Subject: six-axis hollow-wrist handling robot for our packing lines

Good morning,

We build packing lines for makers of blow-moulded vessels. People still lift the vessels off the conveyor and stack them. We want a six-axis robot arm with a hollow wrist to do it, complete with pedestal and air gripper, and will take 1,500 a year.

The rating is 20 kg at the flange, gripper included, and 1,811 mm of reach to the wrist centre. The load's centre of mass may lie 80 mm in front of the flange and 80 mm off its axis. Our vessels weigh up to 5 kg and stand 400 mm tall on a conveyor 900 mm above the floor. They are held by a 100 mm neck, with the centre of mass 200 mm below it. If the air fails, a vessel must not drop.

The tool must tilt 120° to both sides of the forearm's line for our camera, and the robot must swing through at least 300° to reach all the pallets. No axis may be slower than 150°/s, and positions must repeat within ±0.1 mm.

From the elbow on, the tool's lines must run inside the arm and leave at the middle of the flange, as loose ones catch on the stacks. Our customers' own fitters must be able to change these lines and the wrist's motors with the robot standing. The halls are full of plastic dust, which must stay out of gears and connectors.

There is 200 V three-phase, of which the robot may use about 1 kW on average, and air at 6 bar. The floor plate may be 850 mm square. The arm may weigh 280 kg, and the whole delivery 550 kg, as our site hoists allow no more. ISO 10218-1 applies.

Our aim is a works cost of €16,000, without the control cabinet.

Kind regards,
Head of Purchasing, Packing Lines

The designer's answer:

**What 20 kg at full stretch asks**

1. *Link lengths.* 150 mm from waist to shoulder, a 790 mm upper arm, and a forearm 835 long and 250 raised give 150 + 790 + √(835² + 250²) = 1,812 mm.

2. *Load cases.* With the flange 100 mm from the wrist centre, the load's centre lies √(180² + 80²) = 197 mm from it: 20 × 9.81 × 0.197 = 39 N m on J5, and 16 N m on J6. A vessel tipped level, with the gripper, asks 32 N m. At full stretch J2 holds 20 × 9.81 × 1.86 = 365 N m of load and about 75 × 9.81 × 0.88 = 647 N m of arm. Link masses are estimates.

| Axis | Holds, N m | Motor, N m × ratio | Rated / peak, N m | °/s |
|---|---|---|---|---|
| J1 | inertia | 9 × 147 | 980 / 2,450 | 195 |
| J2 | 1,010 | 9 × 155.8 | 1,100 / 2,500 | 175 |
| J3 | 370 | 3.5 × 143.5 | 410 / 1,030 | 180 |
| J4 | 47 | 1.2 × 72.3 | 65 / 195 | 360 |
| J5 | 57 | 1.2 × 83.1 | 66 / 195 | 360 |
| J6 | 16 | 1.2 × 51.9 | 30 / 90 | 550 |

The ratings are the least that motor, gears and bolts bear. J5 also carries J6's reaction. With each axis moving alone, no motor passes 5,000 rpm; J5 and J6 share the J6 motor's speed.

**Reaching pallets all round**

3. *Elbow.* A parallelogram would keep the J3 motor at the waist, but it locks before 180° of travel. A motor on the elbow allows 290° and costs J2 only 3.9 × 9.81 × 0.79 = 30 N m.

4. *No balancer.* By the mass estimates J2 carries its load unaided, so the cost aim rules a balancer out.

5. *Waist.* The J1 motor stands 91.5 mm off the axis, which leaves the centre to a cable pipe of 45 mm bore. A motor on the axis would force the cables round the outside, through 340° of swing.

6. *Reducers.* At full reach one arc minute is 0.5 mm, so ordinary planetary gearheads lose. J1 to J3 get bought cycloidal reducers with 40 pins. Twelve M10 bolts hold J2's carrier by friction: 12 × 38 kN × 0.15 × 0.061 m = 4,170 N m, against a peak of 2,500.

**Keeping the middle of the forearm free**

7. *J4.* A motor on the forearm's axis would block the lines. A 26:94 spur pair and a 20:1 hypoid set turn a spindle with a 50 mm passage, in a 90×130×16 crossed-roller bearing.

8. *Wrist motors.* Behind the elbow they would need long shafts through that passage. They sit one behind the other in a bay beside it instead. A keyed sleeve joins the rear motor's gear case to its drive shaft. With its clip off, the sleeve slides 14 mm and the gear case lifts out sideways.

9. *One-sided wrist.* A fork would take the space that the lines need. The head hangs on one 60×90×13 crossed-roller bearing. J6's drive crosses inside J5's hub to a pair of 26-tooth mitre gears, and the flange spindle is hollow.

10. *Hypoid seats.* The J4 and J5 ring gears are bolted to a shoulder ground 0.02 mm below the measured bearing ring. They clamp the ring and still lie nearly flat.

**Stopping and holding safely**

11. *J1 stop.* The stretched, loaded arm brings about 1,100 J. A 25 mm post, 39 mm wide at its neck, bends at 25 × 39²/4 × 340 MPa = 3,200 N m. It leans 1,100/3,200 = 0.34 rad, or 20°, and is then renewed. J2 meets urethane stops, J3 a sleeved pin. Every motor has a brake.

12. *Gripper.* Each jaw presses with 400 N on two pads at 45°, so four pads bear 1,130 N and hold 565 N at a friction of 0.5. A 150 N spring alone holds 210 N; a vessel weighs 49 N. A pilot-operated check valve on the gripper's back traps the closing air if the supply fails. Open, the pads clear the neck by 9 mm.

**Lines that twist**

13. The harness twists ±170° over 442 mm at J1 and ±200° over 485 mm at J4, lying loose in wide sleeves. The tool's hoses and cable part at unions behind the elbow, so they can be drawn out alone. A 444 mm conduit carries them from forearm to head and swivels in a cuff.

**Making 1,500 a year**

14. The volume repays patterns and core boxes, but hardly die-casting tools for castings this large.

- Sand cast, then machined: base and turret in iron; elbow housing in ductile iron, which takes the stop pin's blow; upper arm to wrist head in A356, hardened to T6 so that threads hold. A kilogram at the wrist costs J2 16 N m. Most walls have 2° of draft, and most machined faces 3 mm of stock or more.
- Both forearm tubes come from one pattern.
- Milled from plate: J4 cartridge, wrist motor plate, J5 gear case, acetal jaws.
- Turned and hobbed in 16MnCr5, then case-hardened: gears. The centre gear's small rim must be shaped, as a hob would run into the large one.
- Mitre gears: cut to size in prehardened steel, so no quench distorts them.
- Laser-cut: pedestal plates, then welded; the J1 stop's dog and post, brackets, the J4 retainer and the J4 and J5 ring gears' shims.
- Bought: motors, reducers, hypoid sets, bearings, seals, the cable pipe's boot, connectors, air gripper with its check valve.
- Deburred after every cutting and machining step: raw edges are broken by up to 0.3 mm, as they would cut fitters' hands.

**Order of assembly**

1. Plug the boot into the cable pipe, and bolt pipe and J1 reducer to the base. Slide in the centre gear with retaining compound, then add turret, stops and motor.
2. Bolt the J2 and J3 reducers to the upper arm, the arm to the turret, and slide in the J2 motor.
3. Clamp the J4 cartridge between elbow housing and gear case. Fit the elbow and its motor.
4. Join tubes, housing and J4 spindle, and slide the forearm in.
5. Fit motor plate, drive shaft, J6 motor, sleeve, then J5 gear case.
6. Build the wrist on the bench with chosen shims, then bolt it on with the gripper.
7. Thread the harness from above and tie it, with the boot round it, to the base strap; close the connector plate and covers.
8. Fill with grease and oil, and zero the axes at their notches.

**Check against the brief**

- 20 kg, offset as asked: not shown yet. J2 has 8 % in hand at full stretch and J3 just under 10 %, both on estimated link masses. These must be worked out from the model before release, and the arm lightened if J2 passes 1,100 N m or J3 410 N m.
- Reach: met, 1,812 mm.
- Conveyor: met; above a standing vessel the wrist still reaches 1.7 m out.
- Neck and loss of air: met by calculation for a hanging vessel, 210 N against 49 N; missed for a tipped one once the trapped air has leaked away. Pad friction, and how long the trapped air holds a tipped vessel, are to be tested. Tipped level, a vessel pulls with 49 × 0.2 = 9.8 N m, but if it tips about two opposite pads, only the other two hold it, 50 mm from the neck's middle: by the spring alone 105 × 0.05 = 5.3 N m. With the air that the check valve traps, they hold 283 × 0.05 = 14 N m. That leaves 14/9.8 − 1 = 0.4 g for a stop, to which the controller must keep while a vessel is tipped. The gripper must give way to a larger one, whose spring alone presses with more than 150 × 9.8/5.3 = 277 N a jaw.
- Tilt: met, ±136° with the gripper, ±140° without.
- Swing: met, 340°.
- Speed: met, 175°/s on the slowest axis.
- ±0.1 mm: to be tested.
- Lines inside the arm: missed at two places. On the elbow the tool's lines run outside, over the unions, until they enter the J4 spindle from behind, and between forearm and head the conduit arches about 75 mm above the wrist. A removable hood must cover the elbow's lines; its shape has still to be worked out, as it must clear the unions and leave the lines room to twist with J4. Question to the buyer: may the arch, which has no cheap cure, stay?
- Changing lines and wrist motors on the standing robot: met. The J6 motor comes out after the J5 gear case and with the wrist's oil drained, and a new sensor cable gets its gripper plug on the spot. Both motors take their brakes along, so the manual has the fitters first set the vessel down and let the head hang straight down: weight × 0 m = 0 N m on J5, and none on the upright J6.
- Dust: to be tested. At the waist the harness leaves (40 − 32)/2 = 4 mm free all round in the cable pipe's mouth, through which dust would fall to the connectors in the base. A soft boot on the pipe's foot, tied round the harness where it is strapped in the base, closes this way. Elsewhere gaskets and lip seals are in place.
- Supply: 200 V and 6 bar met; 1 kW average to be tested.
- Floor plate: met, 744 mm square.
- Mass: met, about 250 kg for the arm and 486 kg in all.
- ISO 10218-1: stops and brakes are provided; conformity to be tested.
- Cost: not costed. One small motor size and its pinion used three times, one large motor used twice, the shared tube pattern and the missing balancer serve it.

Trade-offs I accept:

- The tool's lines flex and twist hard at the ends of J5 and J6, and are wear parts; how long they last is still to be tested.
- J4 to J6 have no hard stops. Only the controller's limits keep the lines from overtwisting and the gripper off the wrist; that they do so even after a fault is open, and must be proven before release.
- The 50 mm passage leads to a tool face outside ISO 9409-1, so other tools need an adapter.
- Hypoid shims are chosen robot by robot, and the J4 spindle and J5 hub stay with their bearings.

The model below still lacks the elbow's hood and the larger gripper.

design.py (build123d, millimetres) builds the pieces and their assembly, and ends with product, the parts list, where each made piece names the folder of its shop programs. Its other words: bodies: what moves as one, the first standing still; joins: how the copies of a body hold; joints: a tree, each at 0 in the pose drawn; couples: gears, screws, belts and cables; order: each copy with the way it comes from, and how far; show: about six seconds of the product at work; stands: false if it is held, hung or bolted down; mounted: what a wall, door or bench holds; yearly: how many are made in a year; spec: the ratings, loads, sizes and flows of such a product; drives: what moves each axis; tools: tool points with their payload; harnesses: wires and cables with their ends, holds and runs, cut to length. Part 1 of 5:

FILE: design.py
"""Six-axis hollow-wrist handling robot, 20 kg and 1811 mm, on its pedestal, with an air gripper.

Each link has its own frame: x forward, y to the left, z up, with the upper arm upright and the forearm level.
"""
import math
from collections import namedtuple
from functools import cache

from build123d import *


# ---- Axes
SHOULDER_X, SHOULDER_Z, UPPER_ARM, ELBOW_RISE, FOREARM, FLANGE_X = 150, 525, 790, 250, 835, 100
POSE = {"J1": 39, "J2": -58, "J3": 136, "J4": 180, "J5": -76, "J6": 0}
# J5 has no stop. Its travel is the bare flange's; the controller holds it to 136 while a corner of the gripper's box faces the wrist.
TRAVEL = {"J1": (-170, 170), "J2": (-100, 160), "J3": (-90, 200), "J4": (-200, 200), "J5": (-140, 140), "J6": (-270, 270)}
SPEED = {"J1": 195, "J2": 175, "J3": 180, "J4": 360, "J5": 360, "J6": 550}

# ---- Practice
# Edges left raw by cutting and machining are broken by up to 0.3, which is not drawn
DRAFT, STOCK, PLAY, PRESS, LEAD_IN, BACKLASH = 2, 3, 0.04, 0.02, 0.4, 0.08
WIDE = 0.02  # middle of H7 on seats over 100, which are too large for the boring head and are circled with a spring pass
NIP = 0.15  # a clamped bearing ring stands so far out of its seat
GEAR_NIP = 0.02  # under a hypoid ring gear it stands out only so far, over a shoulder that is ground to the measured ring, so that the gear is bolted down flat
SHIM = 0.5  # setting shims come from 0.2 to 1 in steps of 0.02, and are chosen at assembly
GASKET_T, GASKET_SHUT = 0.5, 0.4  # flat gaskets are squeezed by a fifth
SLIP = 0.02  # a dowel is pressed into one piece, and slips into the other, which is cut with the stock oversize reamer
SLOT_FLOAT = 0.5  # room at each end of a dowel's slot
MARK_W, MARK_DEEP = 2.4, 2  # zero marks: a notch on each side of a joint, in line when it stands at zero

# ---- Pedestal
PEDESTAL_H, PEDESTAL_TOP, PEDESTAL_BOX, PEDESTAL_FOOT = 500, 624, 570, 744
TOP_T, TOP_STOCK, WALL_T, FOOT_T, ANCHOR_AT = 24, 1, 10, 20, 325
SEAT_IN, SEAT_OUT = 80, 180  # the machined band under the foot
WINDOW_W, LOW_WINDOW_H, HIGH_WINDOW = 324, 88, (220, 335)

# ---- Base
FOOT, FOOT_H, FOOT_BOLT, FOOT_SEAT = 343, 22, 145, 20
BASE_TOP, BASE_REAR, BASE_WALL, BASE_CEILING = 218, -128, 34, 186  # wall and ceiling
BASE_PLAN = [(-138, -122, 14), (0, -142, 200), (140, -126, 70), (140, 126, 70), (0, 142, 200), (-138, 122, 14)]
PANEL_W, PANEL_Z, PANEL_T = 212, (32, 212), 5
PANEL_SCREWS = [(y, z) for y in (-97, 97) for z in (42, 202)]
FOOT_DOWELS = [(158, -114), (-158, 114)]
BASE_LUGS = [(y, 62) for y in (-126, 126)]  # beside the connector plate, for a cable guard
BASE_PLUG_X, J1_STOP_X, J1_STOP_BOLTS = 131, 154, [(y, z) for y in (-26, 26) for z in (54, 98)]
STOP_D, STOP_H, STOP_PIN_D, STOP_PIN_L = 32, 38, 25, 88
WAY_D, J1_GREASE_WAY, J1_INLET_Z = 8, (68, 34), 201
BASE_EARTH, BASE_EARTH_X, FOOT_EARTH, FOOT_EARTH_X, PEDESTAL_EARTH = (-72, 171), -102, (126, 11), 169.5, (-60, 205)

# ---- Bought motors and reducers
Motor = namedtuple("Motor", "flange plate body length cap cap_l pilot circle bolt shaft seat tip newton_metres grams")
BIG_MOTOR = Motor(110, 12, 104, 188, 80, 32, 95, 130, 8, 16, 45, 56, 9, 8500)
MID_MOTOR = Motor(90, 10, 80, 150, 70, 28, 80, 100, 6, 16, 26, 37, 3.5, 3900)
SMALL_MOTOR = Motor(60, 6, 58, 98, 44, 22, 50, 70, 5, 9, 23, 23, 1.2, 1400)
Reducer = namedtuple("Reducer", "carrier bore body flange flange_z front disc length hollow pin_circle pin throw module sun planet journal cam post posts")
J1_RV = Reducer(190, 212, 250, 250, (7, 70), 16, 14, 62, 56, 200, 8, 1.6, 1.5, 48, 42, 18, 36, 24, (46, 74))
J2_RV = Reducer(148, 168, 180, 210, (34, 50), 18, 14, 63.5, 29, 156, 6, 1.3, 1, 19, 74, 15, 32, 32, (60,))
J3_RV = Reducer(100, 114, 124, 150, (32, 44), 17, 11, 54.5, 28, 106, 4.4, 0.9, 0.8, 17, 61, 10, 20, 20, (60,))
PINS, PLANET_W = 40, 8

# ---- Waist and turret
J1_FACE, TURRET_UNDER, DECK_Z, J1_MOTOR_Z, TURRET_REAR = 215, 282, 325, 345, -156
CENTRE_TEETH, J1_PINION_TEETH, CENTRE_BEARING, PIPE_D, PIPE_BORE = 98, 24, (60, 78, 10), 50, 45
J1_MOTOR_Y = J1_RV.module * (CENTRE_TEETH + J1_PINION_TEETH) / 2
CENTRE_FOOT, CENTRE_TOP, CENTRE_FLOAT = 266, 325, 1.5  # a wave spring over the upper bearing takes up the float
J1_CARRIER_CIRCLE, J1_CASE_CIRCLE, J1_CASE_ANGLES, J1_BOLT_SEAT = 140, 234, (36, 16, -4, -82, -100, -140, 180, 144), 320
DECK_PLAN = [(-161, 42, 12), (-161, -42, 12), (-88, -148, 90), (56, -148, 70), (150, -80, 20), (150, 76, 30), (100, 168, 40), (-28, 168, 50), (-120, 98, 50)]
TURRET_SIDE = [(0, 279), (148, 279), (240, 400, 40), (236, 580, 50), (190, 618, 20), (95, 618, 20), (18, 500, 40), (0, 380, 100)]
J2_MOTOR_Y, J2_FACE = -42, -70
J2_OUTLET, J2_OUTLET_X = (-51, SHOULDER_Z + 15.2), 235  # between two carrier bolts
J2_CARRIER_CIRCLE, J2_CARRIER_ANGLES, J2_DOWEL_CIRCLE, J2_CASE_CIRCLE = 122, (0, 30, 60, 90), 76, 195
J2_DOWEL, J2_DOWEL_ANGLES = (10, 24, 12), (45, 195)  # the dowel stands in the first of the carrier's two pin holes
J2_STOP_R, J2_STOP_ANGLES, J2_STOP_TOP = 130, (-118, 178), -108
J1_MARK, J2_MARK = -138, 135  # bearings of the zero marks
DOG_BOLTS, EYES, EYE_SEAT = [(-26, 303), (26, 303)], [(112, -56), (172, -56)], 615
DECK_EYE = (-80, 98)  # under the cover; the three eyes stand round the centre of mass of the folded arm
HOOD_POSTS = [(-72, 50, 180), (76, 50, 250), (76, 110, 250)]  # x, y, length
POST_SEAT, COVER_WALL = 323, 4
SKIRT_LEAN, SKIRT_SCREW_AT, SKIRT_FOOT = 2, (80, 43), (-94, 46)
HOOD_FACETS = [((0, 0, 592), (0, 0, 1)), ((0, 166, 327), (0, 1, 0.035)), ((222, 0, 327), (1, 0, 0.035)), ((-114, 0, 327), (-1, 0, 0.035)), ((-114, 102, 327), (-0.63, 0.78, 0.035)),
               ((-112, 0, 496), (-0.59, 0, 0.81)), ((0, 162, 560), (0, 0.65, 0.76)), ((222, 132, 327), (0.77, 0.64, 0.035))]  # a point and the outward normal of each

# ---- Upper arm
ARM_J2_FACE, ARM_J3_FACE, ARM_PARTING, ARM_WALL = -120, -78, -124, 16
J2_HUB_D, J2_HUB_OUT, J3_HUB_D, J3_HUB_OUT = 218, -172, 150, -132
ARM_ROWS = [(30, 100, -119, -160), (125, 88, -119, -184), (270, 70, -113, -178), (630, 64, -100, -160), (715, 69, -99, -158), (775, 70, -99, -129)]  # z, half width, inner y, outer y
ARM_PADS = [(265, -183), (400, -176), (550, -168), (660, -163)]  # z and face of the pads for the harness and for equipment
J3_CARRIER_CIRCLE, J3_CARRIER_ANGLES, J3_DOWEL_CIRCLE, J3_CASE_CIRCLE = 60, (28, 60, 92), 77, 137
J3_DOWEL, J3_DOWEL_ANGLES = (8, 16, 9.5), (44, 196)  # as at J2
J3_STOP_R, J3_STOP_ANGLE, J3_LUG_R, OVERRUN = 95, 15, 104, 3  # the elbow's stop pin meets a lug of the arm so many degrees past each end of the travel
J3_LUG_ANGLES = [J3_STOP_ANGLE + end + side * (OVERRUN + math.degrees(math.asin(STOP_D / 2 / J3_STOP_R))) for end, side in zip(TRAVEL["J3"], (-1, 1))]

# ---- Elbow
J3_MOTOR_Y, J3_FACE, SHELF_SEAT, SHELF_Z, CASE_FOOT_Z, J4_MOTOR_Z, ELBOW_FRONT = -8, -34, 72, 86, 104, 96, 120
FOOT_PLAN = [(-22, -34, 8), (ELBOW_FRONT, -34, 8), (ELBOW_FRONT, 110, 12), (-22, 110, 8)]
J3_OUTLET, J3_OUTLET_X, SHELF_EDGE, NUT_ROOM, NUT_RING = (-17, 0), -62, 42, 20, 24
ELBOW_BOLTS, ELBOW_DOWELS = [(-8, 10), (-8, 54), (-8, 97), (36, 97), (104, 10)], [(14, 97), (104, -20)]
PINION_TEETH, J4_WHEEL_TEETH, J4_HYPOID, J4_SHAFT = 26, 94, 20, (48.5, 25)
CASE_REAR, CASE_PARTING, CASE_FRONT, J4_CAP_D, J4_CAP_CIRCLE = 0, 72, 105, 148, 138
J4_BEARING, J4_BEARING_X, J4_RING_X, J4_CAP_COUNT = (90, 130, 16), 72, 56, 16
J4_OIL_WAYS, J4_DRAIN, J4_DRAIN_X = [(34, 14), (34, 36)], (32, 114), -20
GUARD_Y, GUARD_T = (-20, 112), 2
GUARD_SIDE = [(ELBOW_FRONT, 84), (ELBOW_FRONT, -10), (78, -10), (78, -60), (4, -60)]  # inner face
GUARD_SCREWS, CUP_SCREWS, CUP_POSTS, CUP_END, CUP_POST_L = [(-12, 77), (16, 77)], [(16, 16), (16, 100)], [(-30, 54), (30, 54)], 152, 150

# ---- Forearm
TUBE_X, TUBE_L, TUBE_FLANGE, TUBE_CIRCLE, TUBE_PILOT, PASSAGE = 106, 153, 15, 76, 60, 50
ARM_HALF_W, ARM_HALF_H, TOP_FLAT, SIDE_FLAT = 53, 60, 23, 28
HOUSING_X, MOUTH_X, PLATE_X, WRIST_X, WRIST_FLANGE_X = TUBE_X + 2 * TUBE_L, 600, 653, 665, 688
INNER_Y, OUTER_Y, SEAM_Y, SEAM_ANGLE = -25, -124, -50, 14
SEAM_SCREWS = [(s, z) for s in (48, 102, 156, 210) for z in (-53, 53)]
WRIST_BOLTS, WRIST_REAR_BOLTS, PLATE_BOLTS = [(-34, -52), (-46, -52), (-34, 52), (-46, 52), (-31.5, 0)], [(-116.5, -42), (-116.5, 42)], [(-96, -51), (-96, 51)]
WRIST_DOWELS = [(-60, -52), (-31.5, 30)]
BAY_FLOOR, TUNNEL_FLOOR, BAY_GLAND, LEAD_CLAMP = -37.5, INNER_Y + 0.5, (486, 39), (443, 18)
HATCH_X, HATCH_HALF, HATCH_RIM, HATCH_Y, HATCH_SCREWS = (436, 500), 21, 13, 50.5, [(429, 0), (507, 0)]  # hand hole over the lead clamp and the gland

# ---- Wrist
WRIST_IN, WRIST_PARTING, LID_Y, LID_T = -55, -100, -110, 7
WRIST_NOSE = [(775, -ARM_HALF_H, 60), (835, -70, 60), (884, -54, 40), (906, 0, 40), (884, 54, 40), (835, 70, 60), (775, ARM_HALF_H, 60)]
LID_OUTLINE = [(748, -22, 8), (780, -55, 12), *WRIST_NOSE[1:-1], (780, 55, 12), (748, 22, 8)]
LID_PLUGS, SIGHT_GLASS = [(788, -14), (846, 38), (876, 0), (856, -38)], (816, 30)
J6_MOTOR, J5_MOTOR, J5_DRIVE, J6_SHAFT, J5_SHAFT = (-68.5, -12), (-68.5, -7), (-68.5, 26), (-96.5, -12), (-93.5, 26)  # y, z
J5_MOTOR_X, J5_CASE_L, J5_LID_T, J5_LID_BOSS, J5_SEAT_Y, J5_FOOT_Y, J5_FOOT_X, J5_CASE_OUT = 526, 25, 3, 9, -38.5, -49.5, 506, -99
J5_FOOT_BOLTS, J5_FOOT_DOWELS, J5_PLUGS = [(512, 30), (512, 41), (531, -46), (546, -46)], [(521, 35.5), (538.5, -46)], [(540, -9), (543.5, 29)]
J5_LID_SCREWS, J5_LID_DOWELS = [(y, z) for y in (-94, -43.5) for z in (-22, 4, 41.5)], [(-94.5, 17), (-43, 35)]
J5_WHEEL_TEETH, J5_DRIVE_TEETH, WRIST_WHEEL_TEETH, J5_HYPOID, J6_HYPOID = 40, 20, 30, 36, 45
PINION_BEARING, THRUST_PAIR, DRIVE_BEARING, WHEEL_BEARING, NEEDLE = (10, 30, 14), (10, 30, 18), (10, 26, 8), (12, 21, 5), (15, 21, 14)
NEEDLE_SEAT, NEEDLE_PLAY = NEEDLE[1] - 0.03, 0.03  # R6, which a drawn cup needs in light alloy, and its play on an h5 journal
DRIVE_SEAL, SPUR_DRAIN, SPUR_DRAIN_Z = (12, 18, 3), (674, -80), -59
WRIST_BEARING_X, NEEDLE_X, DRIVE_BEARING_SCREWS = 682, 758, [(-62, 42), (-62, 10)]
J5_BEARING, J5_BEARING_Y, HUB_Y, HUB_D, HUB_CIRCLE, J5_RING_CIRCLE, J5_CLAMP_CIRCLE, J5_CLAMP_COUNT = (60, 90, 13), -63, -47, 104, 93, 50, 100, 16
J6_BEARING, J6_BEARING_X, MITRE_TEETH, MITRE_MODULE, MITRE_FACE, MITRE_ROOM = (70, 86, 8), 74, 26, 3, 8, 83
HEAD_OUT, HEAD_IN, HEAD_TOP, HEAD_END, HEAD_HALF, RETAINER_CIRCLE = -54, -29, 22, 82, 55, 97
FLANGE_D, FLANGE_CIRCLE = 75, 62
HEAD_PLUG, HEAD_PLUG_SEAT, LINER_D, LINER_START = (64, 0), 52, 56, 24
WEAR_RING_T, HEAD_SIDE_HOLES, HEAD_EDGE_HOLE, HEAD_EDGE_SEAT = 6, [(56, -48), (56, 48)], (52, -38), 57

J5_CLAMP_T, RETAINER_SCREWS, WEAR_RING_SCREWS = 2.5, [(-78, 7), (-109, 8), (-83, 44), (-87, -31)], [(33, -20), (39, 0), (33, 20)]

# ---- Connector plate (y, z) and harness brackets
MAIN_SOCKET, AIR_PORTS, AUX_SOCKET, EARTH_STUD, BATTERY_CASE = (-62, 118), [(-16, 70), (-16, 96)], (-16, 162), (-16, 128), (52, 86)
BOARD_SIZE, BOARD_AT, BOARD_HOLES, BOARD_GAP = (84, 54), (41, 153), [(x, y) for x in (-38, 38) for y in (-23, 23)], 10
SOCKET_HOLES, BATTERY_HOLES = [(a, b) for a in (-16, 16) for b in (-65, 65)], [(-36, 0), (36, 0)]  # the main socket is size 24B: holes 130 x 32
SOCKET_SCREWS, BATTERY_SCREWS, BOARD_SCREWS = ([(centre[0] + a, centre[1] + b) for a, b in holes] for centre, holes in ((MAIN_SOCKET, SOCKET_HOLES), (BATTERY_CASE, BATTERY_HOLES), (BOARD_AT, BOARD_HOLES)))
BRACKET_PITCH, STRAP_PITCH, ELBOW_BRACKET_AT = 28, 16, ((84, 48), 105)
PANEL_TIE, PIPE_TIE, J4_TIE = ((4.5, 76), -90), ((-64, -36), 0), ((0, ELBOW_RISE + 46), -90)  # first screw and heading of each strap
UNION_BRACKET_AT, UNIONS = ((-36, ELBOW_RISE - 50), -90), [(70, 12), (94, 12), (94, -12)]
DECK_TIE, ELBOW_TIE, CONDUIT_CLAMP, CONDUIT_Y, CLAMP_BOSS, CONDUIT_D = (-52, -122), (20, 95), (548, 12), 10, 42, 44

# ---- Gripper
ADAPTER_L, BOX_W, BOX_WALL, BOX_EDGE, BOX_END, GRIP_PLATE_T = 28, 90, 4, 1, 165, 12
JAW_X, JAW_T, JAW_STROKE, JAW_GAP, NECK_D = 174, 50, 16, 4, 100
JAW_ROOF, JAW_SEAT, PAD_D, PAD_NOSE, PAD_STUD = 15, 10, 30, 8, 9
JAW_OUTLINE = [(-44, JAW_GAP, 3), (-82, 40, 3), (-80, 86, 3), (-8, 118, 3), (132, 32, 3), (102, JAW_GAP, 3)]
JAW_BOLTS, BOX_SCREWS, UNIT_SCREWS = [(28, 6), (28, 26)], (-28, 0, 28), [(150, -19), (150, 19)]


# ======== Sketching
# A side is "+X" ... "-Z". A place on it is given by its level and the two other coordinates, in the order x, y, z.

def way(side):
    return Vector(*[(1 if side[0] == "+" else -1) * (axis == side[1]) for axis in "XYZ"])


def spot(side, level, at=(0, 0)):
    place = list(at[:2])
    place.insert("XYZ".index(side[1]), level)
    return Vector(*place)


def seat(side, level, at=(0, 0), turn=0):
    """A frame on a face, its z out of the face, its x along the first of the two other axes."""
    return Location(Plane(spot(side, level, at), spot(side, 0, (1, 0)), way(side))) * Rot(0, 0, turn)


def polar(r, angle, centre=(0, 0)):
    return centre[0] + r * math.cos(math.radians(angle)), centre[1] + r * math.sin(math.radians(angle))


def bolt_circle(d, count, first=0, centre=(0, 0)):
    return [polar(d / 2, first + 360 * k / count, centre) for k in range(count)]


def thirds(d, angles, centre=(0, 0)):
    """Three groups of places, between the three crankshafts of a reducer."""
    return [polar(d / 2, a + third, centre) for third in (0, 120, 240) for a in angles]


def oblong(a0, a1, b0, b1, r=0):
    return [(a0, b0, r), (a1, b0, r), (a1, b1, r), (a0, b1, r)]


def square(side, r=0, centre=(0, 0)):
    return oblong(centre[0] - side / 2, centre[0] + side / 2, centre[1] - side / 2, centre[1] + side / 2, r)


def octagon(half_a, half_b, flat_a, flat_b, r, crown=0, centre=(0, 0)):
    """An oblong with cut corners; crown raises the middle of its two upright flats, for draft."""
    right = [(flat_a, -half_b, r), (half_a - crown, -flat_b, r), *[(half_a, 0, 0)] * bool(crown), (half_a - crown, flat_b, r), (flat_a, half_b, r)]
    return [(centre[0] + s * a, centre[1] + s * b, q) for s in (1, -1) for a, b, q in right]


def rounded(corners):
    """For each corner (a, b, radius) of a polygon: start, middle and end of its arc, and the radius, negative where it turns right."""
    arcs = []
    for k, corner in enumerate(corners):
        here, r = Vector(*corner[:2]), corner[2] if len(corner) > 2 else 0
        back, on = ((Vector(*corners[(k + step) % len(corners)][:2]) - here).normalized() for step in (-1, 1))
        half = math.radians(back.get_angle(on)) / 2
        points = [here + back * (r / math.tan(half)), here + (back + on).normalized() * (r / math.sin(half) - r), here + on * (r / math.tan(half))] if r else [here] * 3
        arcs.append((*[(p.X, p.Y) for p in points], math.copysign(r, on.cross(back).Z)))
    return arcs


def sketch(side, level, corners):
    """A polygon with rounded corners on a side, facing outward."""
    arcs, edges = [[spot(side, level, p) for p in arc[:3]] for arc in rounded(corners)], []
    for (start, middle, end), (following, _, _) in zip(arcs, arcs[1:] + arcs[:1]):
        if (end - start).length > 1e-6:
            edges.append(Edge.make_three_point_arc(start, middle, end))
        if (following - end).length > 1e-6:
            edges.append(Edge.make_line(end, following))
    face = Face(Wire(edges))
    return face if face.normal_at().dot(way(side)) > 0 else sketch(side, level, corners[::-1])


def disc(side, level, d, at=(0, 0)):
    return Face(Wire.make_circle(d / 2, Plane(seat(side, level, at))))


def prism(axis, start, end, corners):
    return Solid.extrude(sketch("+" + axis, start, corners), way("+" + axis) * (end - start))


def rod(axis, start, end, d, at=(0, 0)):
    return Solid.make_cylinder(d / 2, abs(end - start), Plane(seat("+" + axis, min(start, end), at)))


def drafted(face, height, edge=0, angle=DRAFT):
    """A sketch drawn out with draft, its far edge rounded."""
    with BuildPart() as body:
        extrude(face, height, taper=angle)
        if edge:
            fillet(body.faces().sort_by(Axis((0, 0, 0), face.normal_at()))[-1].edges(), edge)
    return body.part


def parted(axis, parting, start, end, corners, edge=0):
    """An outline drawn out to both sides of a casting's parting."""
    return drafted(sketch("+" + axis, parting, corners), end - parting, edge) + drafted(sketch("-" + axis, parting, corners), parting - start, edge)


def lofted(axis, rows):
    with BuildPart() as body:
        loft([sketch("+" + axis, level, corners) for level, corners in rows], ruled=True)
    return body.part


def faceted(facets, radius, wall=0):
    """The body behind a set of flat facets, with rounded creases; with a wall, the room inside it."""
    with BuildPart() as body:
        Box(2400, 2400, 2400)
        for point, normal in facets:
            split(bisect_by=Plane(point, z_dir=normal).offset(-wall), keep=Keep.BOTTOM)
        fillet([e for e in body.edges() if max(abs(v) for v in e.center()) < 1199], radius - wall)
    return body.part


# ======== Machined features: the designer's list, from which the mill programs are written too

Flat = namedtuple("Flat", "what side level box cutter rise root", defaults=(63, STOCK, 0))  # box: a0, a1, b0, b1 that the cutter sweeps; rise: metal above the face; root: its corner radius
Bore = namedtuple("Bore", "what side level floor d spots fit cored", defaults=(False, 0))
Pocket = namedtuple("Pocket", "what side level floor corners")
Holes = namedtuple("Holes", "what side level depth d spots kind through fine", defaults=("drill", False, False))  # kind: drill, tap, ream, spotface
PITCH = {2.5: 0.45, 3: 0.5, 4: 0.7, 5: 0.8, 6: 1, 8: 1.25, 10: 1.5, 12: 1.75, 16: 2, 20: 1.5}  # ISO coarse; M20 x 1.5 for glands
FINE_PITCH = {8: 1, 10: 1, 12: 1, 16: 1.5}  # DIN 908 plugs, grease nipples, panel fittings and the sight glass
DRILL_POINT = 140


def pitch_of(holes):
    return (FINE_PITCH if holes.fine else PITCH)[holes.d]


def drilled(holes):
    """Diameter and full depth of the drill for these holes."""
    if holes.kind == "tap":
        return round(holes.d - pitch_of(holes) + 0.01, 1), holes.depth + (3.6 if holes.through else 2) * pitch_of(holes)
    if holes.kind == "ream":
        return round(holes.d - 0.2, 1), holes.depth + 1.5
    return holes.d, holes.depth + (0.5 if holes.kind == "drill" else 0)


def cutters(cut):
    axis, out = cut.side[1], 1 if cut.side[0] == "+" else -1
    if isinstance(cut, Flat):
        sweep = prism(axis, cut.level, cut.level + out * (cut.rise + 1), oblong(*cut.box, cut.cutter / 2))
        return [sweep.fillet(cut.root, sweep.faces().sort_by(Axis((0, 0, 0), way(cut.side)))[0].edges()) if cut.root else sweep]
    if isinstance(cut, Pocket):
        return [prism(axis, cut.floor, cut.level + out, cut.corners)]
    if isinstance(cut, Bore):
        depth, r, lead = abs(cut.level - cut.floor), cut.d / 2, LEAD_IN * cut.fit
        section = [(0, -depth), (r, -depth), *[(r, -lead), (r + lead, 0)] * cut.fit, (r + lead, 1), (0, 1)]
    elif cut.kind == "spotface":
        section = oblong(0, cut.d / 2, 0, cut.depth)
    else:
        d, depth = drilled(cut)
        full = cut.depth + 2 * pitch_of(cut) if cut.through else cut.depth
        section = [(0, -depth - d / 2 / math.tan(math.radians(DRILL_POINT / 2))), (d / 2, -depth), *[(d / 2, -full), (cut.d / 2, -full)] * (d < cut.d), (cut.d / 2, 1), (0, 1)]
    tool = Solid.revolve(sketch("+Y", 0, section), 360, Axis.Z)
    return [tool.moved(seat(cut.side, cut.level, at)) for at in cut.spots]


def machine(cuts, frame=Location()):
    """Cuts the listed features, one after another, from the part that is being built."""
    for cut in cuts:
        add([tool.moved(frame) for tool in cutters(cut)], mode=Mode.SUBTRACT, clean=False)


def zero_mark(side, level, centre, angle, inner, outer, deep=MARK_DEEP):
    corners = [(*polar(s * MARK_W / 2, angle + 90, polar(r, angle, centre)), 1.1) for r, s in ((inner, -1), (outer, -1), (outer, 1), (inner, 1))]
    return Pocket("zero mark", side, level, level - deep * sum(way(side)), corners)


def dowel_slot(what, side, level, depth, d, centre, circle, angle):
    """A slot that points at a pilot's centre: the pilot centres the mating piece, and the slot's flanks clock it by its dowel."""
    inner, outer = (circle / 2 + end * (d / 2 + SLOT_FLOAT) for end in (-1, 1))
    corners = [(*polar(s * (d + PLAY) / 2, angle + 90, polar(r, angle, centre)), d / 2 - 0.5) for r, s in ((inner, -1), (outer, -1), (outer, 1), (inner, 1))]
    return Pocket(what, side, level, level - depth * sum(way(side)), corners)


def motor_bolts(motor, centre=(0, 0)):
    return bolt_circle(motor.circle, 4, 45, centre)


def bracket_screws(at, turn):
    """The two screws of a harness bracket that stands at a place and points along turn."""
    return [polar(BRACKET_PITCH / 2, turn + side, at) for side in (90, -90)]


def strap_screws(at, turn):
    return [at, polar(-STRAP_PITCH, turn, at)]


ORIGIN, SHOULDER, ARM_TOP, J4_AXIS, WRIST = (0, 0), (SHOULDER_X, SHOULDER_Z), (0, UPPER_ARM), (0, ELBOW_RISE), (FOREARM, 0)
FOOT_BOLTS = [(x, y) for x in (-FOOT_BOLT, FOOT_BOLT) for y in (-FOOT_BOLT, FOOT_BOLT)]
J1_CASE_BOLTS = [polar(J1_CASE_CIRCLE / 2, a) for a in J1_CASE_ANGLES]
J2_STOPS = [polar(J2_STOP_R, 90 - a, SHOULDER) for a in J2_STOP_ANGLES]
J2_DOWELS, J3_DOWELS = [polar(J2_DOWEL_CIRCLE / 2, a) for a in J2_DOWEL_ANGLES], [polar(J3_DOWEL_CIRCLE / 2, a) for a in J3_DOWEL_ANGLES]
J3_STOP = polar(J3_STOP_R, J3_STOP_ANGLE)
J4_MOTOR = polar((PINION_TEETH + J4_WHEEL_TEETH) / 2, 55, J4_SHAFT)
HUB_BOLTS = [polar(HUB_CIRCLE / 2, a) for a in range(80, 281, 40)]
LID_SCREWS = [polar(60.5, a, WRIST) for a in (-130, -80, -25, 25, 80, 130)] + [(760, 7)]
SEAM = Pos(HOUSING_X, SEAM_Y, 0) * Rot(0, 0, -SEAM_ANGLE)  # the forearm cover's joint face


# ======== Castings: each has its outer body, its cored room and its list of machined features
# The pattern maker's R3 fillets at the roots of bosses and ribs are left out

@cache
def base_body():
    edge, waist, cut = FOOT / 2, FOOT / 2 - 18, 14
    quarter = [(edge, -edge + cut, 6), (edge, -100, 12), (waist, -78, 12), (waist, 78, 12), (edge, 100, 12), (edge, edge - cut, 6)]
    foot = [quarter[0], quarter[-1]] + [(c * x - s * y, s * x + c * y, r) for c, s in ((0, 1), (-1, 0), (0, -1)) for x, y, r in quarter]
    with BuildPart() as body:
        add(drafted(sketch("+Z", -STOCK, BASE_PLAN), BASE_TOP + 2 * STOCK, 9))
        add(drafted(sketch("+Z", -STOCK, foot), FOOT_H + STOCK, 3))
        fillet([e for e in body.edges(Select.NEW) if abs(e.center().Z - FOOT_H) < 0.1], 5)
        add(drafted(sketch("+Z", -STOCK, oblong(105, J1_STOP_X + 7, -54, 54, 8)), BASE_TOP + 2 * STOCK, 3, 1.1))  # rib under the J1 stop
        add(drafted(sketch("+Z", -STOCK, oblong(140, edge + STOCK + 1, -30, 30, 6)), BASE_TOP, 3, 1.1))  # rests on the mill's fixture, then is milled away
        for y, z in BASE_LUGS:
            add(drafted(sketch("+Z", FOOT_H - 4, oblong(BASE_REAR - 5, BASE_REAR + 22, *sorted((0.86 * y, 1.08 * y)), 6)), z + 16 - FOOT_H, 3))
    return body.part


@cache
def base_room():
    with BuildPart() as room:
        add(prism("Z", -40, BASE_CEILING, oblong(BASE_REAR + 20, 134 - BASE_WALL, BASE_WALL - 126, 126 - BASE_WALL, 40)))
        fillet(room.edges().group_by(Axis.Z)[-1], 10)
        add(prism("X", -150, -60, oblong(-86, 86, 50, BASE_CEILING - 2, 10)))  # window behind the connector plate
        add(rod("Z", BASE_CEILING - 5, BASE_TOP + STOCK + 1, 50))
        add(prism("X", BASE_EARTH_X - 2, BASE_EARTH_X + 20, oblong(-100, BASE_EARTH[0] + 8, BASE_EARTH[1] - 8, 195, 7)), mode=Mode.SUBTRACT)  # earth lug
    return room.part


J1_INLET = (J1_GREASE_WAY[1], J1_INLET_Z)
BASE_TOOLING = [  # holes by which the casting is screwed to the mill's fixtures
    Holes("bored away later", "+Z", BASE_TOP + STOCK, 37, 6.8, bolt_circle(70, 8)),
    Holes("foot", "+Z", FOOT_H, 27, 6.8, [(x, y) for x in (-112, 112) for y in (-160, 160)]),
    Holes("front wall, plugged after milling", "+X", 138, 42, 8, [(y, z) for y in (-62, 62) for z in range(57, 158, 25)], "tap", True)]
BASE_CUTS = [
    Flat("foot", "-Z", 0, (-260, 190, -190, 190), 80),
    Holes("dowels", "-Z", 0, 13, 12, FOOT_DOWELS, "ream"),
    Holes("foot bolts", "-Z", 0, FOOT_H + 2, 18, FOOT_BOLTS),
    Flat("top", "+Z", BASE_TOP, (-220, 190, -150, 150), 80),
    Bore("reducer pilot", "+Z", BASE_TOP, J1_FACE, J1_RV.carrier + WIDE, [ORIGIN], True, 48),
    Bore("cable way", "+Z", J1_FACE, BASE_CEILING - 1, 90, [ORIGIN], False, 48),
    Holes("reducer bolts", "+Z", J1_FACE, 21, 12, thirds(J1_CARRIER_CIRCLE, J1_RV.posts), "tap"),
    Holes("grease way", "+Z", J1_FACE, J1_FACE - J1_INLET_Z, WAY_D, [J1_GREASE_WAY]),
    zero_mark("+Z", BASE_TOP, ORIGIN, J1_MARK, 140, 178),
    Holes("foot bolt seats", "+Z", FOOT_SEAT, 8, 32, FOOT_BOLTS, "spotface"),
    Flat("connector plate seat", "-X", BASE_REAR + GASKET_SHUT, (-185, 160, 29, 230), 40, 11),
    Bore("relief for the tips of screws", "-X", BASE_REAR, BASE_REAR + 4, 18, [*SOCKET_SCREWS, BATTERY_SCREWS[1]]),
    Holes("side lugs", "-X", BASE_REAR, 12, 6, BASE_LUGS, "tap"),
    Holes("connector plate", "-X", BASE_REAR, 18, 8, PANEL_SCREWS, "tap"),
    Holes("earth seat", "-X", BASE_EARTH_X, 4, 23, [BASE_EARTH], "spotface"),
    Holes("earth screw", "-X", BASE_EARTH_X, 13, 6, [BASE_EARTH], "tap"),
    Flat("fixture rib", "+X", J1_STOP_X + 7, (-100, 64, 30, 245), 63, 16),
    Flat("J1 stop seat", "+X", J1_STOP_X, (-130, 90, 30, 255), 63, 7),
    Holes("J1 stop", "+X", J1_STOP_X, 29, 16, J1_STOP_BOLTS, "tap"),
    Holes("grease way", "+X", J1_STOP_X, J1_STOP_X - J1_GREASE_WAY[0] + WAY_D / 2, 9, [J1_INLET]),
    Holes("J1 grease inlet", "+X", J1_STOP_X, 10, 10, [J1_INLET], "tap", False, True),
    Holes("earth seat", "+X", FOOT_EARTH_X, 4, 32, [FOOT_EARTH], "spotface"),
    Holes("earth screw", "+X", FOOT_EARTH_X, 13, 6, [FOOT_EARTH], "tap")]


def make_base():
    with BuildPart() as part:
        add(base_body())
        add(base_room(), mode=Mode.SUBTRACT)
        machine(BASE_CUTS + BASE_TOOLING[1:])
    return part.part


@cache
def turret_body():
    under = TURRET_UNDER - STOCK
    with BuildPart() as cheek:  # the upright that carries the shoulder
        add(prism("Y", -100, 0, TURRET_SIDE))
        add(lofted("Z", [(under, oblong(10, 250, -85, -27, 10)), (625, oblong(22, 238, J2_FACE - STOCK, J2_MOTOR_Y + STOCK, 10))]), mode=Mode.INTERSECT)
    with BuildPart() as buttress:  # backs both J2 stops, so that their bolts take no blow
        add(prism("Y", -120, -60, [(24, DECK_Z - 9), (146, DECK_Z - 9), (156, 345), (156, 412, 3), (121, 413, 60), (68, 443, 60), (49, 473, 3), (30, 462, 3)]))
        add(lofted("Z", [(under, oblong(28, 200, J2_STOP_TOP - 4, -50, 6)), (480, oblong(32, 196, J2_STOP_TOP, -54, 6))]), mode=Mode.INTERSECT)
    with BuildPart() as chin:
        add(prism("Y", -62, 64, [(128, under + 6), (151, under + 6), (237, 398, 5), (222, 408, 5), (154, DECK_Z - 6), (128, DECK_Z - 6)]))
    with BuildPart() as body:
        add(drafted(sketch("+Z", under, DECK_PLAN), DECK_Z - under, 7))
        add(drafted(sketch("+Z", DECK_Z - 8, [(-92, -88, 70), (70, -88, 50), (92, 20, 60), (62, 60, 20), (62, 152, 14), (-30, 152, 14), (-58, 142, 10), (-62, 60, 20), (-92, 30, 40)]), J1_MOTOR_Z + STOCK - DECK_Z + 8, 3))
        add(cheek.part)
        add(buttress.part)
        add(chin.part)
    return body.part


@cache
def turret_room():
    with BuildPart() as room:
        add(rod("Z", 250, 311, 148))
        fillet(room.edges().group_by(Axis.Z)[-1], 4)
        add(rod("Z", 300, J1_MOTOR_Z + STOCK + 1, 46))
    return room.part


TURRET_PLUGS = [(58, 22), (-70, 0)]  # outlets of the grease that rises through the reducer from the base
TURRET_TOOLING = Holes("tooling holes", "+Z", DECK_Z, 47, 6.8, [(-136, 34), (-122, -68), (20, -136), (100, 118)])
TURRET_CUTS = [
    Flat("underside", "-Z", TURRET_UNDER, (-245, 175, -170, 190), 80),
    Bore("reducer pilot", "-Z", TURRET_UNDER, J1_FACE + J1_RV.flange_z[1], J1_RV.body + WIDE, [ORIGIN], True, 146),
    Bore("room for the crank gears", "-Z", 285, 293, 208, [ORIGIN], False, 146),
    Bore("room for the centre gear", "-Z", 293, 315, 156, [ORIGIN], False, 44),
    Bore("centre gear bearing", "-Z", 315, CENTRE_TOP + CENTRE_FLOAT, CENTRE_BEARING[1], [ORIGIN], True, 44),
    Bore("pipe seal", "-Z", CENTRE_TOP + CENTRE_FLOAT, 335, 65, [ORIGIN], True, 44),
    Bore("cable pipe", "-Z", 335, J1_MOTOR_Z + STOCK + 1, 54, [ORIGIN], False, 44),
    Holes("reducer bolts", "-Z", 285, 42, 11, J1_CASE_BOLTS),
    zero_mark("-Z", TURRET_UNDER, ORIGIN, J1_MARK, 136, 160),
    Flat("J1 motor seat", "+Z", J1_MOTOR_Z, (-150, 125, -24, 175), 50),
    Bore("J1 motor pilot", "+Z", J1_MOTOR_Z, J1_MOTOR_Z - 6, BIG_MOTOR.pilot, [(0, J1_MOTOR_Y)], True),
    Bore("room for the pinion", "+Z", J1_MOTOR_Z - 6, 287, 42, [(0, J1_MOTOR_Y)]),
    Holes("J1 motor", "+Z", J1_MOTOR_Z, 16, BIG_MOTOR.bolt, motor_bolts(BIG_MOTOR, (0, J1_MOTOR_Y)), "tap"),
    Holes("reducer bolt seats", "+Z", J1_BOLT_SEAT, 30, 24, J1_CASE_BOLTS, "spotface"),
    Holes("grease ports", "+Z", J1_MOTOR_Z, 30, 10, TURRET_PLUGS, "tap", True, True),
    Flat("strap seat", "+Z", J1_MOTOR_Z, (-150, -30, -62, -12), 50),
    Holes("strap over the pipe", "+Z", J1_MOTOR_Z, 10, 4, strap_screws(*PIPE_TIE), "tap"),
    Holes("tie mount seat", "+Z", POST_SEAT, 4, 30, [DECK_TIE], "spotface"),
    Holes("tie mount", "+Z", POST_SEAT, 11, 6, [DECK_TIE], "tap"),
    Holes("post seats", "+Z", POST_SEAT, 26, 24, [post[:2] for post in HOOD_POSTS], "spotface"),
    Holes("cover posts", "+Z", POST_SEAT, 15, 8, [post[:2] for post in HOOD_POSTS], "tap"),
    Holes("skirt bracket seat", "+Z", POST_SEAT, 26, 34, [SKIRT_FOOT], "spotface"),
    Holes("skirt bracket", "+Z", POST_SEAT, 11, 6, [SKIRT_FOOT], "tap"),
    Holes("deck eye seat", "+Z", POST_SEAT, 4, 27, [DECK_EYE], "spotface"),
    Holes("deck eye", "+Z", POST_SEAT, 19, 10, [DECK_EYE], "tap"),
    Flat("eye seats", "+Z", EYE_SEAT, (35, 245, -81, -31), 50, 8),
    Holes("lifting eyes", "+Z", EYE_SEAT, 19, 10, EYES, "tap"),
    Bore("J2 reducer face", "-Y", J2_FACE - 12, J2_FACE - 2, J2_HUB_D, [SHOULDER]),
    Bore("beds of the J2 stops", "-Y", J2_STOP_TOP - 3, J2_FACE - 2, STOP_D + 0.2, J2_STOPS),
    zero_mark("-Y", J2_FACE - 2, SHOULDER, J2_MARK, 88, 106),
    Bore("J2 reducer pilot", "-Y", J2_FACE - 2, J2_FACE, J2_RV.carrier + WIDE, [SHOULDER], True),
    Bore("input gear", "-Y", J2_FACE, J2_MOTOR_Y - 12, 32, [SHOULDER]),
    Holes("J2 reducer bolts", "-Y", J2_FACE, 18, 11, thirds(J2_CARRIER_CIRCLE, J2_CARRIER_ANGLES, SHOULDER)),
    dowel_slot("slot for the J2 dowel", "-Y", J2_FACE, 14, J2_DOWEL[0], SHOULDER, J2_DOWEL_CIRCLE, J2_DOWEL_ANGLES[0]),
    Holes("J2 stops", "-Y", J2_FACE - 2, 20, 10, J2_STOPS, "tap"),
    Flat("J2 motor seat", "+Y", J2_MOTOR_Y, (-55, 275, 462, 645), 63, 9),
    Bore("J2 motor pilot", "+Y", J2_MOTOR_Y, J2_MOTOR_Y - 15, BIG_MOTOR.pilot, [SHOULDER], True),
    Holes("J2 reducer bolt seats", "+Y", J2_FACE + 16, 22, 17.5, thirds(J2_CARRIER_CIRCLE, J2_CARRIER_ANGLES, SHOULDER), "spotface"),
    Holes("J2 motor", "+Y", J2_MOTOR_Y, 16, BIG_MOTOR.bolt, motor_bolts(BIG_MOTOR, SHOULDER), "tap"),
    Flat("stop dog seat", "-X", TURRET_REAR, (-115, 70, 268, 338), 63, 5),
    Holes("stop dog", "-X", TURRET_REAR, 23, 12, DOG_BOLTS, "tap"),
    Holes("grease plug seat", "+X", J2_OUTLET_X, 4, 14, [J2_OUTLET], "spotface"),
    Holes("grease way", "+X", J2_OUTLET_X, 44, 7, [J2_OUTLET]),
    Holes("J2 grease outlet", "+X", J2_OUTLET_X, 8, 8, [J2_OUTLET], "tap", False, True)]


def make_turret():
    with BuildPart() as part:
        add(turret_body())
        add(turret_room(), mode=Mode.SUBTRACT)
        machine([*TURRET_CUTS, TURRET_TOOLING])
    return part.part


HOOD_RIM_Z, HOOD_RIM_Y = DECK_Z + 2, 34


@cache
def turret_cover_body():
    with BuildPart() as body:
        add(faceted(HOOD_FACETS, 16))
        add(prism("Y", HOOD_RIM_Y, 200, [(-200, HOOD_RIM_Z), (152, HOOD_RIM_Z), (250, 450), (250, 700), (-200, 700)]), mode=Mode.INTERSECT)
    return body.part


@cache
def turret_cover_room():
    with BuildPart() as room:
        add(faceted(HOOD_FACETS, 16, COVER_WALL))
        add(prism("Y", HOOD_RIM_Y - 20, 200, oblong(-200, 250, HOOD_RIM_Z - 20, 700)), mode=Mode.INTERSECT)
        add([rod("Z", POST_SEAT + length, 600, 22, (x, y)) for x, y, length in HOOD_POSTS], mode=Mode.SUBTRACT)
    return room.part


HOOD_BOSS = 16
SKIRT_SCREW = Pos(*HOOD_FACETS[3][0]) * Rot(0, SKIRT_LEAN, 0) * Pos(0, *SKIRT_SCREW_AT) * Rot(0, 90, 0)  # its z points into the rear wall, its x down it
SKIRT_HOLE = Holes("skirt screw", "-Z", 0, COVER_WALL + 2, 7, [ORIGIN])
TURRET_COVER_CUTS = [cut for x, y, length in HOOD_POSTS for cut in (
    Holes("screw seat", "+Z", POST_SEAT + length + HOOD_BOSS, 14, 15, [(x, y)], "spotface"),
    Holes("screw", "+Z", POST_SEAT + length + HOOD_BOSS, HOOD_BOSS, 9, [(x, y)]))]


def make_turret_cover():
    with BuildPart() as part:
        add(turret_cover_body())
        add(turret_cover_room(), mode=Mode.SUBTRACT)
        machine(TURRET_COVER_CUTS)
        machine([SKIRT_HOLE], SKIRT_SCREW)
    return part.part


def arm_section(half, inner, outer, wall=0):
    """Across the upper arm: widest at the parting, narrower toward the outer face."""
    half, inner, outer = half - wall, inner - wall, outer + wall
    near, far = half - 0.1 * (inner - ARM_PARTING), half - 0.2 * (ARM_PARTING - outer)
    if wall:
        return [(-far, outer, 8), (far, outer, 8), (half - 3, inner, 8), (3 - half, inner, 8)]
    r_in, r_out = min(10, 0.7 * (inner - ARM_PARTING)), min(16, 0.7 * (ARM_PARTING - outer))
    return [(-far, outer, r_out), (far, outer, r_out), (half, ARM_PARTING), (near, inner, r_in), (-near, inner, r_in), (-half, ARM_PARTING)]

@cache
def upper_arm_body():
    with BuildPart() as body:
        add(lofted("Z", [(z, arm_section(*row)) for z, *row in ARM_ROWS]))
        for centre, d, face, out, edge, lean in ((ORIGIN, J2_HUB_D, ARM_J2_FACE, J2_HUB_OUT, 14, 14), (ARM_TOP, J3_HUB_D, ARM_J3_FACE, J3_HUB_OUT, 6, 50)):
            add(drafted(disc("+Y", ARM_PARTING, d, centre), face + STOCK - ARM_PARTING, 0, 1.2))
            add(drafted(disc("-Y", ARM_PARTING, d, centre), ARM_PARTING - out, edge, lean))
        add(drafted(disc("-Y", ARM_J3_FACE + STOCK, 106, ARM_TOP), 30, 4, 4), mode=Mode.SUBTRACT)
        add(drafted(sketch("+Y", -190, oblong(-30, 30, 90, 116, 9)), 28, 3, 4), mode=Mode.SUBTRACT)  # recess above the hub
        add(drafted(sketch("+Y", ARM_PARTING, oblong(-20, 20, 113, 158, 5)), 36, 3))  # lug for the J2 stops
        lug = [(*polar(r, J3_LUG_ANGLES[k], ARM_TOP), 3) for r, k in ((62, 0), (J3_LUG_R, 0), (J3_LUG_R, 1), (62, 1))]
        add(drafted(sketch("+Y", -112, lug), ARM_J3_FACE + STOCK - 1 + 112, 0, 1.2))  # lug for the J3 stop pin
        for z, face in ARM_PADS:
            add(drafted(sketch("-Y", face + 12, oblong(-34, 34, z - 22, z + 22, 8)), 12, 2))
    return body.part


@cache
def upper_arm_room():
    with BuildPart() as room:
        add(lofted("Z", [(min(z, 700), arm_section(*row, ARM_WALL)) for z, *row in ARM_ROWS[1:-1]]))
        add([rod("Y", -140, -80, 44, (0, z)) for z, _ in ARM_PADS])  # core holes
        add(drafted(disc("-Y", ARM_J2_FACE + STOCK, 160), 30, 4))
    return room.part


ARM_PLUGS = [((side * x, z), out + 3) for x, z, out in ((46, 0, J2_HUB_OUT), (32, UPPER_ARM, J3_HUB_OUT)) for side in (-1, 1)]  # grease inlet and vent; the outlets lie beyond the reducers, beside the motors
ARM_PAD_HOLES = [Holes("harness holders and equipment", "-Y", face, ARM_WALL + 6, 6, bolt_circle(BRACKET_PITCH, 4, 0, (0, z)), "tap", True) for z, face in ARM_PADS]
UPPER_ARM_CUTS = [
    Bore("J2 reducer face", "+Y", ARM_J2_FACE + STOCK, ARM_J2_FACE, J2_HUB_D + 2, [ORIGIN], False, 156),
    Bore("J2 reducer pilot", "+Y", ARM_J2_FACE, ARM_J2_FACE - 14, J2_RV.body + WIDE, [ORIGIN], True, 156),
    Bore("room for the crank gears", "+Y", ARM_J2_FACE - 14, ARM_J2_FACE - 33, 172, [ORIGIN]),
    Holes("J2 reducer", "+Y", ARM_J2_FACE, 16, 6, bolt_circle(J2_CASE_CIRCLE, 18), "tap"),
    zero_mark("+Y", ARM_J2_FACE, ORIGIN, J2_MARK, 104, 113),
    Flat("J3 reducer face", "+Y", ARM_J3_FACE, (-85, 85, UPPER_ARM - 130, UPPER_ARM + 90), 20),
    zero_mark("+Y", ARM_J3_FACE, ARM_TOP, 170, 71, 79),
    Bore("J3 reducer pilot", "+Y", ARM_J3_FACE, ARM_J3_FACE - 11, J3_RV.body + WIDE, [ARM_TOP], True),
    Bore("room for the crank gears", "+Y", ARM_J3_FACE - 11, ARM_J3_FACE - 32, 118, [ARM_TOP]),
    Holes("J3 reducer", "+Y", ARM_J3_FACE, 15, 5, bolt_circle(J3_CASE_CIRCLE, 18, 0, ARM_TOP), "tap"),
    *[Bore("grease plug seat", "-Y", face - 5, face, 26, [at]) for at, face in ARM_PLUGS],
    *[Holes("grease port", "-Y", face, 19, 10, [at], "tap", True, True) for at, face in ARM_PLUGS]]


def make_upper_arm():
    with BuildPart() as part:
        add(upper_arm_body())
        add(upper_arm_room(), mode=Mode.SUBTRACT)
        machine(UPPER_ARM_CUTS + ARM_PAD_HOLES)
    return part.part


ELBOW_PARTING = J3_FACE - 2 - STOCK


@cache
def elbow_housing_body():
    top, front = SHELF_Z + 6, ELBOW_FRONT + 5
    with BuildPart() as body:
        add(drafted(sketch("+Y", ELBOW_PARTING, [(-64, -57, 48), (62, -57, 40), (66, -4, 10), (front, -4, 24), (front, top, 5), (-28, top, 5), (-64, 50, 30)]), J3_MOTOR_Y + STOCK - ELBOW_PARTING, 3))
        add(drafted(sketch("+Y", ELBOW_PARTING, oblong(-26, 50, 65, top - 0.5, 8)), 109 - ELBOW_PARTING, 2, 1.2))  # shelf behind the J4 motor
        add(drafted(sketch("+Y", ELBOW_PARTING, oblong(30, front - 0.5, 64, top - 1, 6)), SHELF_EDGE - ELBOW_PARTING, 2))  # shelf beside it, which shuts the bore of the pinion nut
    return body.part


ELBOW_HOUSING_CUTS = [
    Flat("J3 reducer face", "-Y", J3_FACE - 2, (-130, 145, -85, 115), 63, 6),
    Bore("J3 reducer pilot", "-Y", J3_FACE - 2, J3_FACE, J3_RV.carrier, [ORIGIN], True),
    Bore("input gear", "-Y", J3_FACE, J3_MOTOR_Y - 12, 30, [ORIGIN]),
    Holes("J3 reducer bolts", "-Y", J3_FACE, 12, 11, thirds(J3_CARRIER_CIRCLE, J3_CARRIER_ANGLES)),
    dowel_slot("slot for the J3 dowel", "-Y", J3_FACE, 7.5, J3_DOWEL[0], ORIGIN, J3_DOWEL_CIRCLE, J3_DOWEL_ANGLES[0]),
    Bore("J3 stop pin", "-Y", J3_FACE - 2, J3_MOTOR_Y + STOCK + 1, STOP_PIN_D, [J3_STOP], True),
    zero_mark("-Y", J3_FACE - 2, ORIGIN, 170, 56, 69),
    Holes("cover post screws", "-Y", J3_FACE - 2, 31, 5.5, CUP_POSTS),
    Holes("their seats", "-Y", J3_FACE + 4, 7, 10, CUP_POSTS, "spotface"),
    Holes("harness bracket", "-Y", J3_FACE - 2, 12, 6, bracket_screws(*ELBOW_BRACKET_AT), "tap"),
    Flat("J3 motor seat", "+Y", J3_MOTOR_Y, (-118, 90, -90, 47), 50),
    Bore("J3 motor pilot", "+Y", J3_MOTOR_Y, J3_MOTOR_Y - 15, MID_MOTOR.pilot, [ORIGIN], True),
    Holes("J3 motor", "+Y", J3_MOTOR_Y, 14, MID_MOTOR.bolt, motor_bolts(MID_MOTOR), "tap"),
    Flat("shelf", "+Z", SHELF_Z, (-105, 145, -60, 130), 63, 6),
    Holes("gear case bolts", "+Z", SHELF_Z, 23, 9, ELBOW_BOLTS),
    Holes("dowels", "+Z", SHELF_Z, 8, 6 + SLIP, ELBOW_DOWELS, "ream"),
    Bore("O-ring", "+Z", SHELF_Z, SHELF_Z - 1.6, NUT_RING + 2, [J4_SHAFT]),
    Bore("room for the pinion nut", "+Z", SHELF_Z - 1.6, SHELF_Z - 5, 18, [J4_SHAFT]),
    Holes("bolt seats", "-Z", SHELF_SEAT, 10, 15, ELBOW_BOLTS, "spotface"),
    Flat("guard seat", "+X", ELBOW_FRONT, (-105, 70, -20, 110), 63, 5),
    Holes("guard", "+X", ELBOW_FRONT, 9, 4, GUARD_SCREWS, "tap"),
    Holes("grease plug seat", "-X", J3_OUTLET_X, 4, 14, [J3_OUTLET], "spotface"),
    Holes("J3 grease outlet", "-X", J3_OUTLET_X, 22, 8, [J3_OUTLET], "tap", True, True)]


def make_elbow_housing():
    with BuildPart() as part:
        add(elbow_housing_body())
        machine(ELBOW_HOUSING_CUTS)
    return part.part


CUP_RIM = J3_MOTOR_Y + 14
CUP_FACETS = [((0, CUP_END, 0), (0, 1, 0)), ((51, CUP_RIM, 0), (1, 0.035, 0)), ((-54, CUP_RIM, 0), (-1, 0.035, 0)), ((0, CUP_RIM, -58), (0, 0.035, -1))]


@cache
def elbow_cover_body():
    with BuildPart() as body:
        add(faceted(CUP_FACETS, 16))
        add(drafted(sketch("+Y", CUP_RIM, oblong(-99, 99, -99, 63)), 200, 0, 1), mode=Mode.INTERSECT)
        add(drafted(sketch("+Y", CUP_RIM, oblong(4, 28, -64, -45, 3)), 104, 0, 1))  # rib under the guard
    return body.part


@cache
def elbow_cover_room():
    with BuildPart() as room:
        add(faceted(CUP_FACETS, 16, COVER_WALL))
        add(prism("Y", CUP_RIM - 20, 200, oblong(-99, 99, -99, 75)), mode=Mode.INTERSECT)
        add(prism("X", -66, -30, oblong(CUP_RIM - 19, CUP_END - 12, -32, 74, 6)))  # opening for the motor's plugs
        add([rod("Y", J3_MOTOR_Y + STOCK + CUP_POST_L, CUP_END, 16, at) for at in CUP_POSTS], mode=Mode.SUBTRACT)
    return room.part


ELBOW_COVER_CUTS = [
    Flat("guard seat", "-Z", GUARD_SIDE[-1][1], (-50, 42, -20, 135), 40, 4),
    Holes("guard", "-Z", GUARD_SIDE[-1][1], 10, 4, CUP_SCREWS, "tap", True),
    Holes("screw seats", "+Y", CUP_END - 1, 2, 10, CUP_POSTS, "spotface"),
    Holes("screws", "+Y", CUP_END - 1, 6, 5.5, CUP_POSTS)]


def make_elbow_cover():
    with BuildPart() as part:
        add(elbow_cover_body())
        add(elbow_cover_room(), mode=Mode.SUBTRACT)
        machine(ELBOW_COVER_CUTS)
    return part.part


@cache
def gear_case_body():
    ring = lambda half: octagon(half, half, 0.44 * half, 0.44 * half, half - 72, 0, J4_AXIS)
    neck = [(-28, 120), (86, 120), (72, 150, 20), (66, 215), (-66, 215), (-28, 150, 20)]
    with BuildPart() as body:
        extrude(sketch("-X", CASE_PARTING, ring(93)), CASE_PARTING - CASE_REAR + STOCK, taper=9)
        extrude(sketch("+X", CASE_PARTING, ring(93)), CASE_FRONT + STOCK - CASE_PARTING, taper=18)
        add(parted("X", CASE_PARTING, 4, 92, neck))
        add(parted("X", CASE_PARTING, -22, ELBOW_FRONT, oblong(-35, 111, CASE_FOOT_Z - 5.5, 136, 8), 3))
        add(prism("Z", 80, 150, [(ELBOW_FRONT + 10, 83), (ELBOW_FRONT + 10, 128), (80, 128)]), mode=Mode.SUBTRACT)  # cut corner of the foot
        add([drafted(sketch("+X", -6, oblong(*span, 138, 180, 8)), 77, 3) for span in ((-19, 8), (42, 64))], mode=Mode.SUBTRACT)  # pockets beside the pinion
    return body.part


@cache
def gear_case_room():
    return rod("X", 34, 140, 118, J4_AXIS) + rod("X", -35, 40, 52, J4_AXIS)


J4_SEAT_END = J4_BEARING_X + J4_BEARING[2] - NIP
GEAR_CASE_CUTS = [
    Flat("foot", "-Z", CASE_FOOT_Z, (-90, 140, -55, 130), 63, 6),
    Bore("room for the wheel", "-Z", CASE_FOOT_Z, 124, 100, [J4_SHAFT]),
    Bore("room for the motor pinion", "-Z", CASE_FOOT_Z, 122, 34, [J4_MOTOR]),
    Bore("relief for the motor's bolts", "-Z", CASE_FOOT_Z, CASE_FOOT_Z + 2, 9, motor_bolts(SMALL_MOTOR, J4_MOTOR)),
    Holes("pinion", "-Z", 124, 90, 18, [J4_SHAFT]),
    Holes("needle bearing", "-Z", 124, 58, NEEDLE_SEAT, [J4_SHAFT], "ream"),
    Holes("oil ways", "-Z", 124, 80, WAY_D, J4_OIL_WAYS),
    Holes("elbow bolts", "-Z", CASE_FOOT_Z, 20, 8, ELBOW_BOLTS, "tap"),
    Holes("dowels", "-Z", CASE_FOOT_Z, 8, 6 + SLIP, ELBOW_DOWELS, "ream"),
    Flat("front", "+X", CASE_FRONT, (-155, 105, 150, 350)),
    zero_mark("+X", CASE_FRONT, J4_AXIS, 90, 72, 86),
    Bore("bearing cap", "+X", CASE_FRONT, J4_SEAT_END, J4_CAP_D + WIDE, [J4_AXIS], True, 116),
    Bore("J4 bearing", "+X", J4_SEAT_END, J4_BEARING_X, J4_BEARING[1] + WIDE, [J4_AXIS], True, 116),
    Bore("room for the ring gear", "+X", J4_BEARING_X, 31, 124, [J4_AXIS], False, 50),
    Holes("bearing cap", "+X", J4_SEAT_END, 14, 4, bolt_circle(J4_CAP_CIRCLE, J4_CAP_COUNT, 0, J4_AXIS), "tap"),
    Flat("rear", "-X", CASE_REAR, (-150, 100, 155, 345)),
    Bore("rear seal", "-X", CASE_REAR, CASE_REAR + 10, 68, [J4_AXIS], True, 50),
    Bore("spindle", "-X", CASE_REAR + 10, 32, 58, [J4_AXIS], False, 50),
    Holes("harness strap", "-X", CASE_REAR, 10, 4, strap_screws(*J4_TIE), "tap"),
    Holes("union bracket", "-X", CASE_REAR, 12, 6, bracket_screws(*UNION_BRACKET_AT), "tap"),
    Holes("oil plug seat", "-X", J4_DRAIN_X, 3, 16, [J4_DRAIN], "spotface"),
    Holes("oil drain", "-X", J4_DRAIN_X, 21, 10, [J4_DRAIN], "tap", True, True),
    Holes("oil plug seats", "+Y", 84, 8, 20, [(42, ELBOW_RISE - 18), (42, ELBOW_RISE + 18)], "spotface"),
    Holes("oil ports", "+Y", 84, 27, 10, [(42, ELBOW_RISE - 18), (42, ELBOW_RISE + 18)], "tap", True, True)]


def make_j4_gear_case():
    with BuildPart() as part:
        add(gear_case_body())
        add(gear_case_room(), mode=Mode.SUBTRACT)
        machine(GEAR_CASE_CUTS)
    return part.part


def forearm_section(wall=0):
    return octagon(ARM_HALF_W - wall, ARM_HALF_H - wall, TOP_FLAT - 0.4 * wall, SIDE_FLAT - 0.4 * wall, 14 - wall, 0 if wall else 1)


@cache
def forearm_tube_body():
    with BuildPart() as body:
        extrude(sketch("+X", -10, forearm_section()), TUBE_L + 20)
        add(parted("Z", 0, -70, 70, oblong(-5, TUBE_L + 5, -70, 70)), mode=Mode.INTERSECT)
    return body.part


@cache
def forearm_tube_room():
    with BuildPart() as room:
        add(prism("X", TUBE_FLANGE, TUBE_L - TUBE_FLANGE - 1, forearm_section(6)))
        fillet(room.edges().filter_by(Plane.YZ), 3)
        add(rod("X", -35, TUBE_L + 40, PASSAGE + 2))
    return room.part


FOREARM_TUBE_CUTS = [
    Flat("rear face", "-X", 0, (-120, 70, -70, 70), 63, 5),
    Bore("pilot", "-X", 0, 4, TUBE_PILOT, [ORIGIN], True, PASSAGE),
    zero_mark("-X", 0, ORIGIN, 90, 54, 64),
    Holes("rear bolts", "-X", 0, TUBE_FLANGE, 6, bolt_circle(TUBE_CIRCLE, 9, 90), "tap", True),
    Holes("driver holes and bolt seats", "-X", TUBE_L - TUBE_FLANGE + 1, TUBE_L - TUBE_FLANGE + 2, 12, bolt_circle(TUBE_CIRCLE, 9, 270), "spotface"),
    Flat("front", "+X", TUBE_L, (-120, 70, -70, 70), 63, 5),
    Bore("pilot", "+X", TUBE_L, TUBE_L - 4, TUBE_PILOT, [ORIGIN], True, PASSAGE),
    Holes("front bolts", "+X", TUBE_L, TUBE_FLANGE, 6.6, bolt_circle(TUBE_CIRCLE, 9, 270))]


def make_forearm_tube():
    with BuildPart() as part:
        add(forearm_tube_body())
        add(forearm_tube_room(), mode=Mode.SUBTRACT)
        machine(FOREARM_TUBE_CUTS)
    return part.part
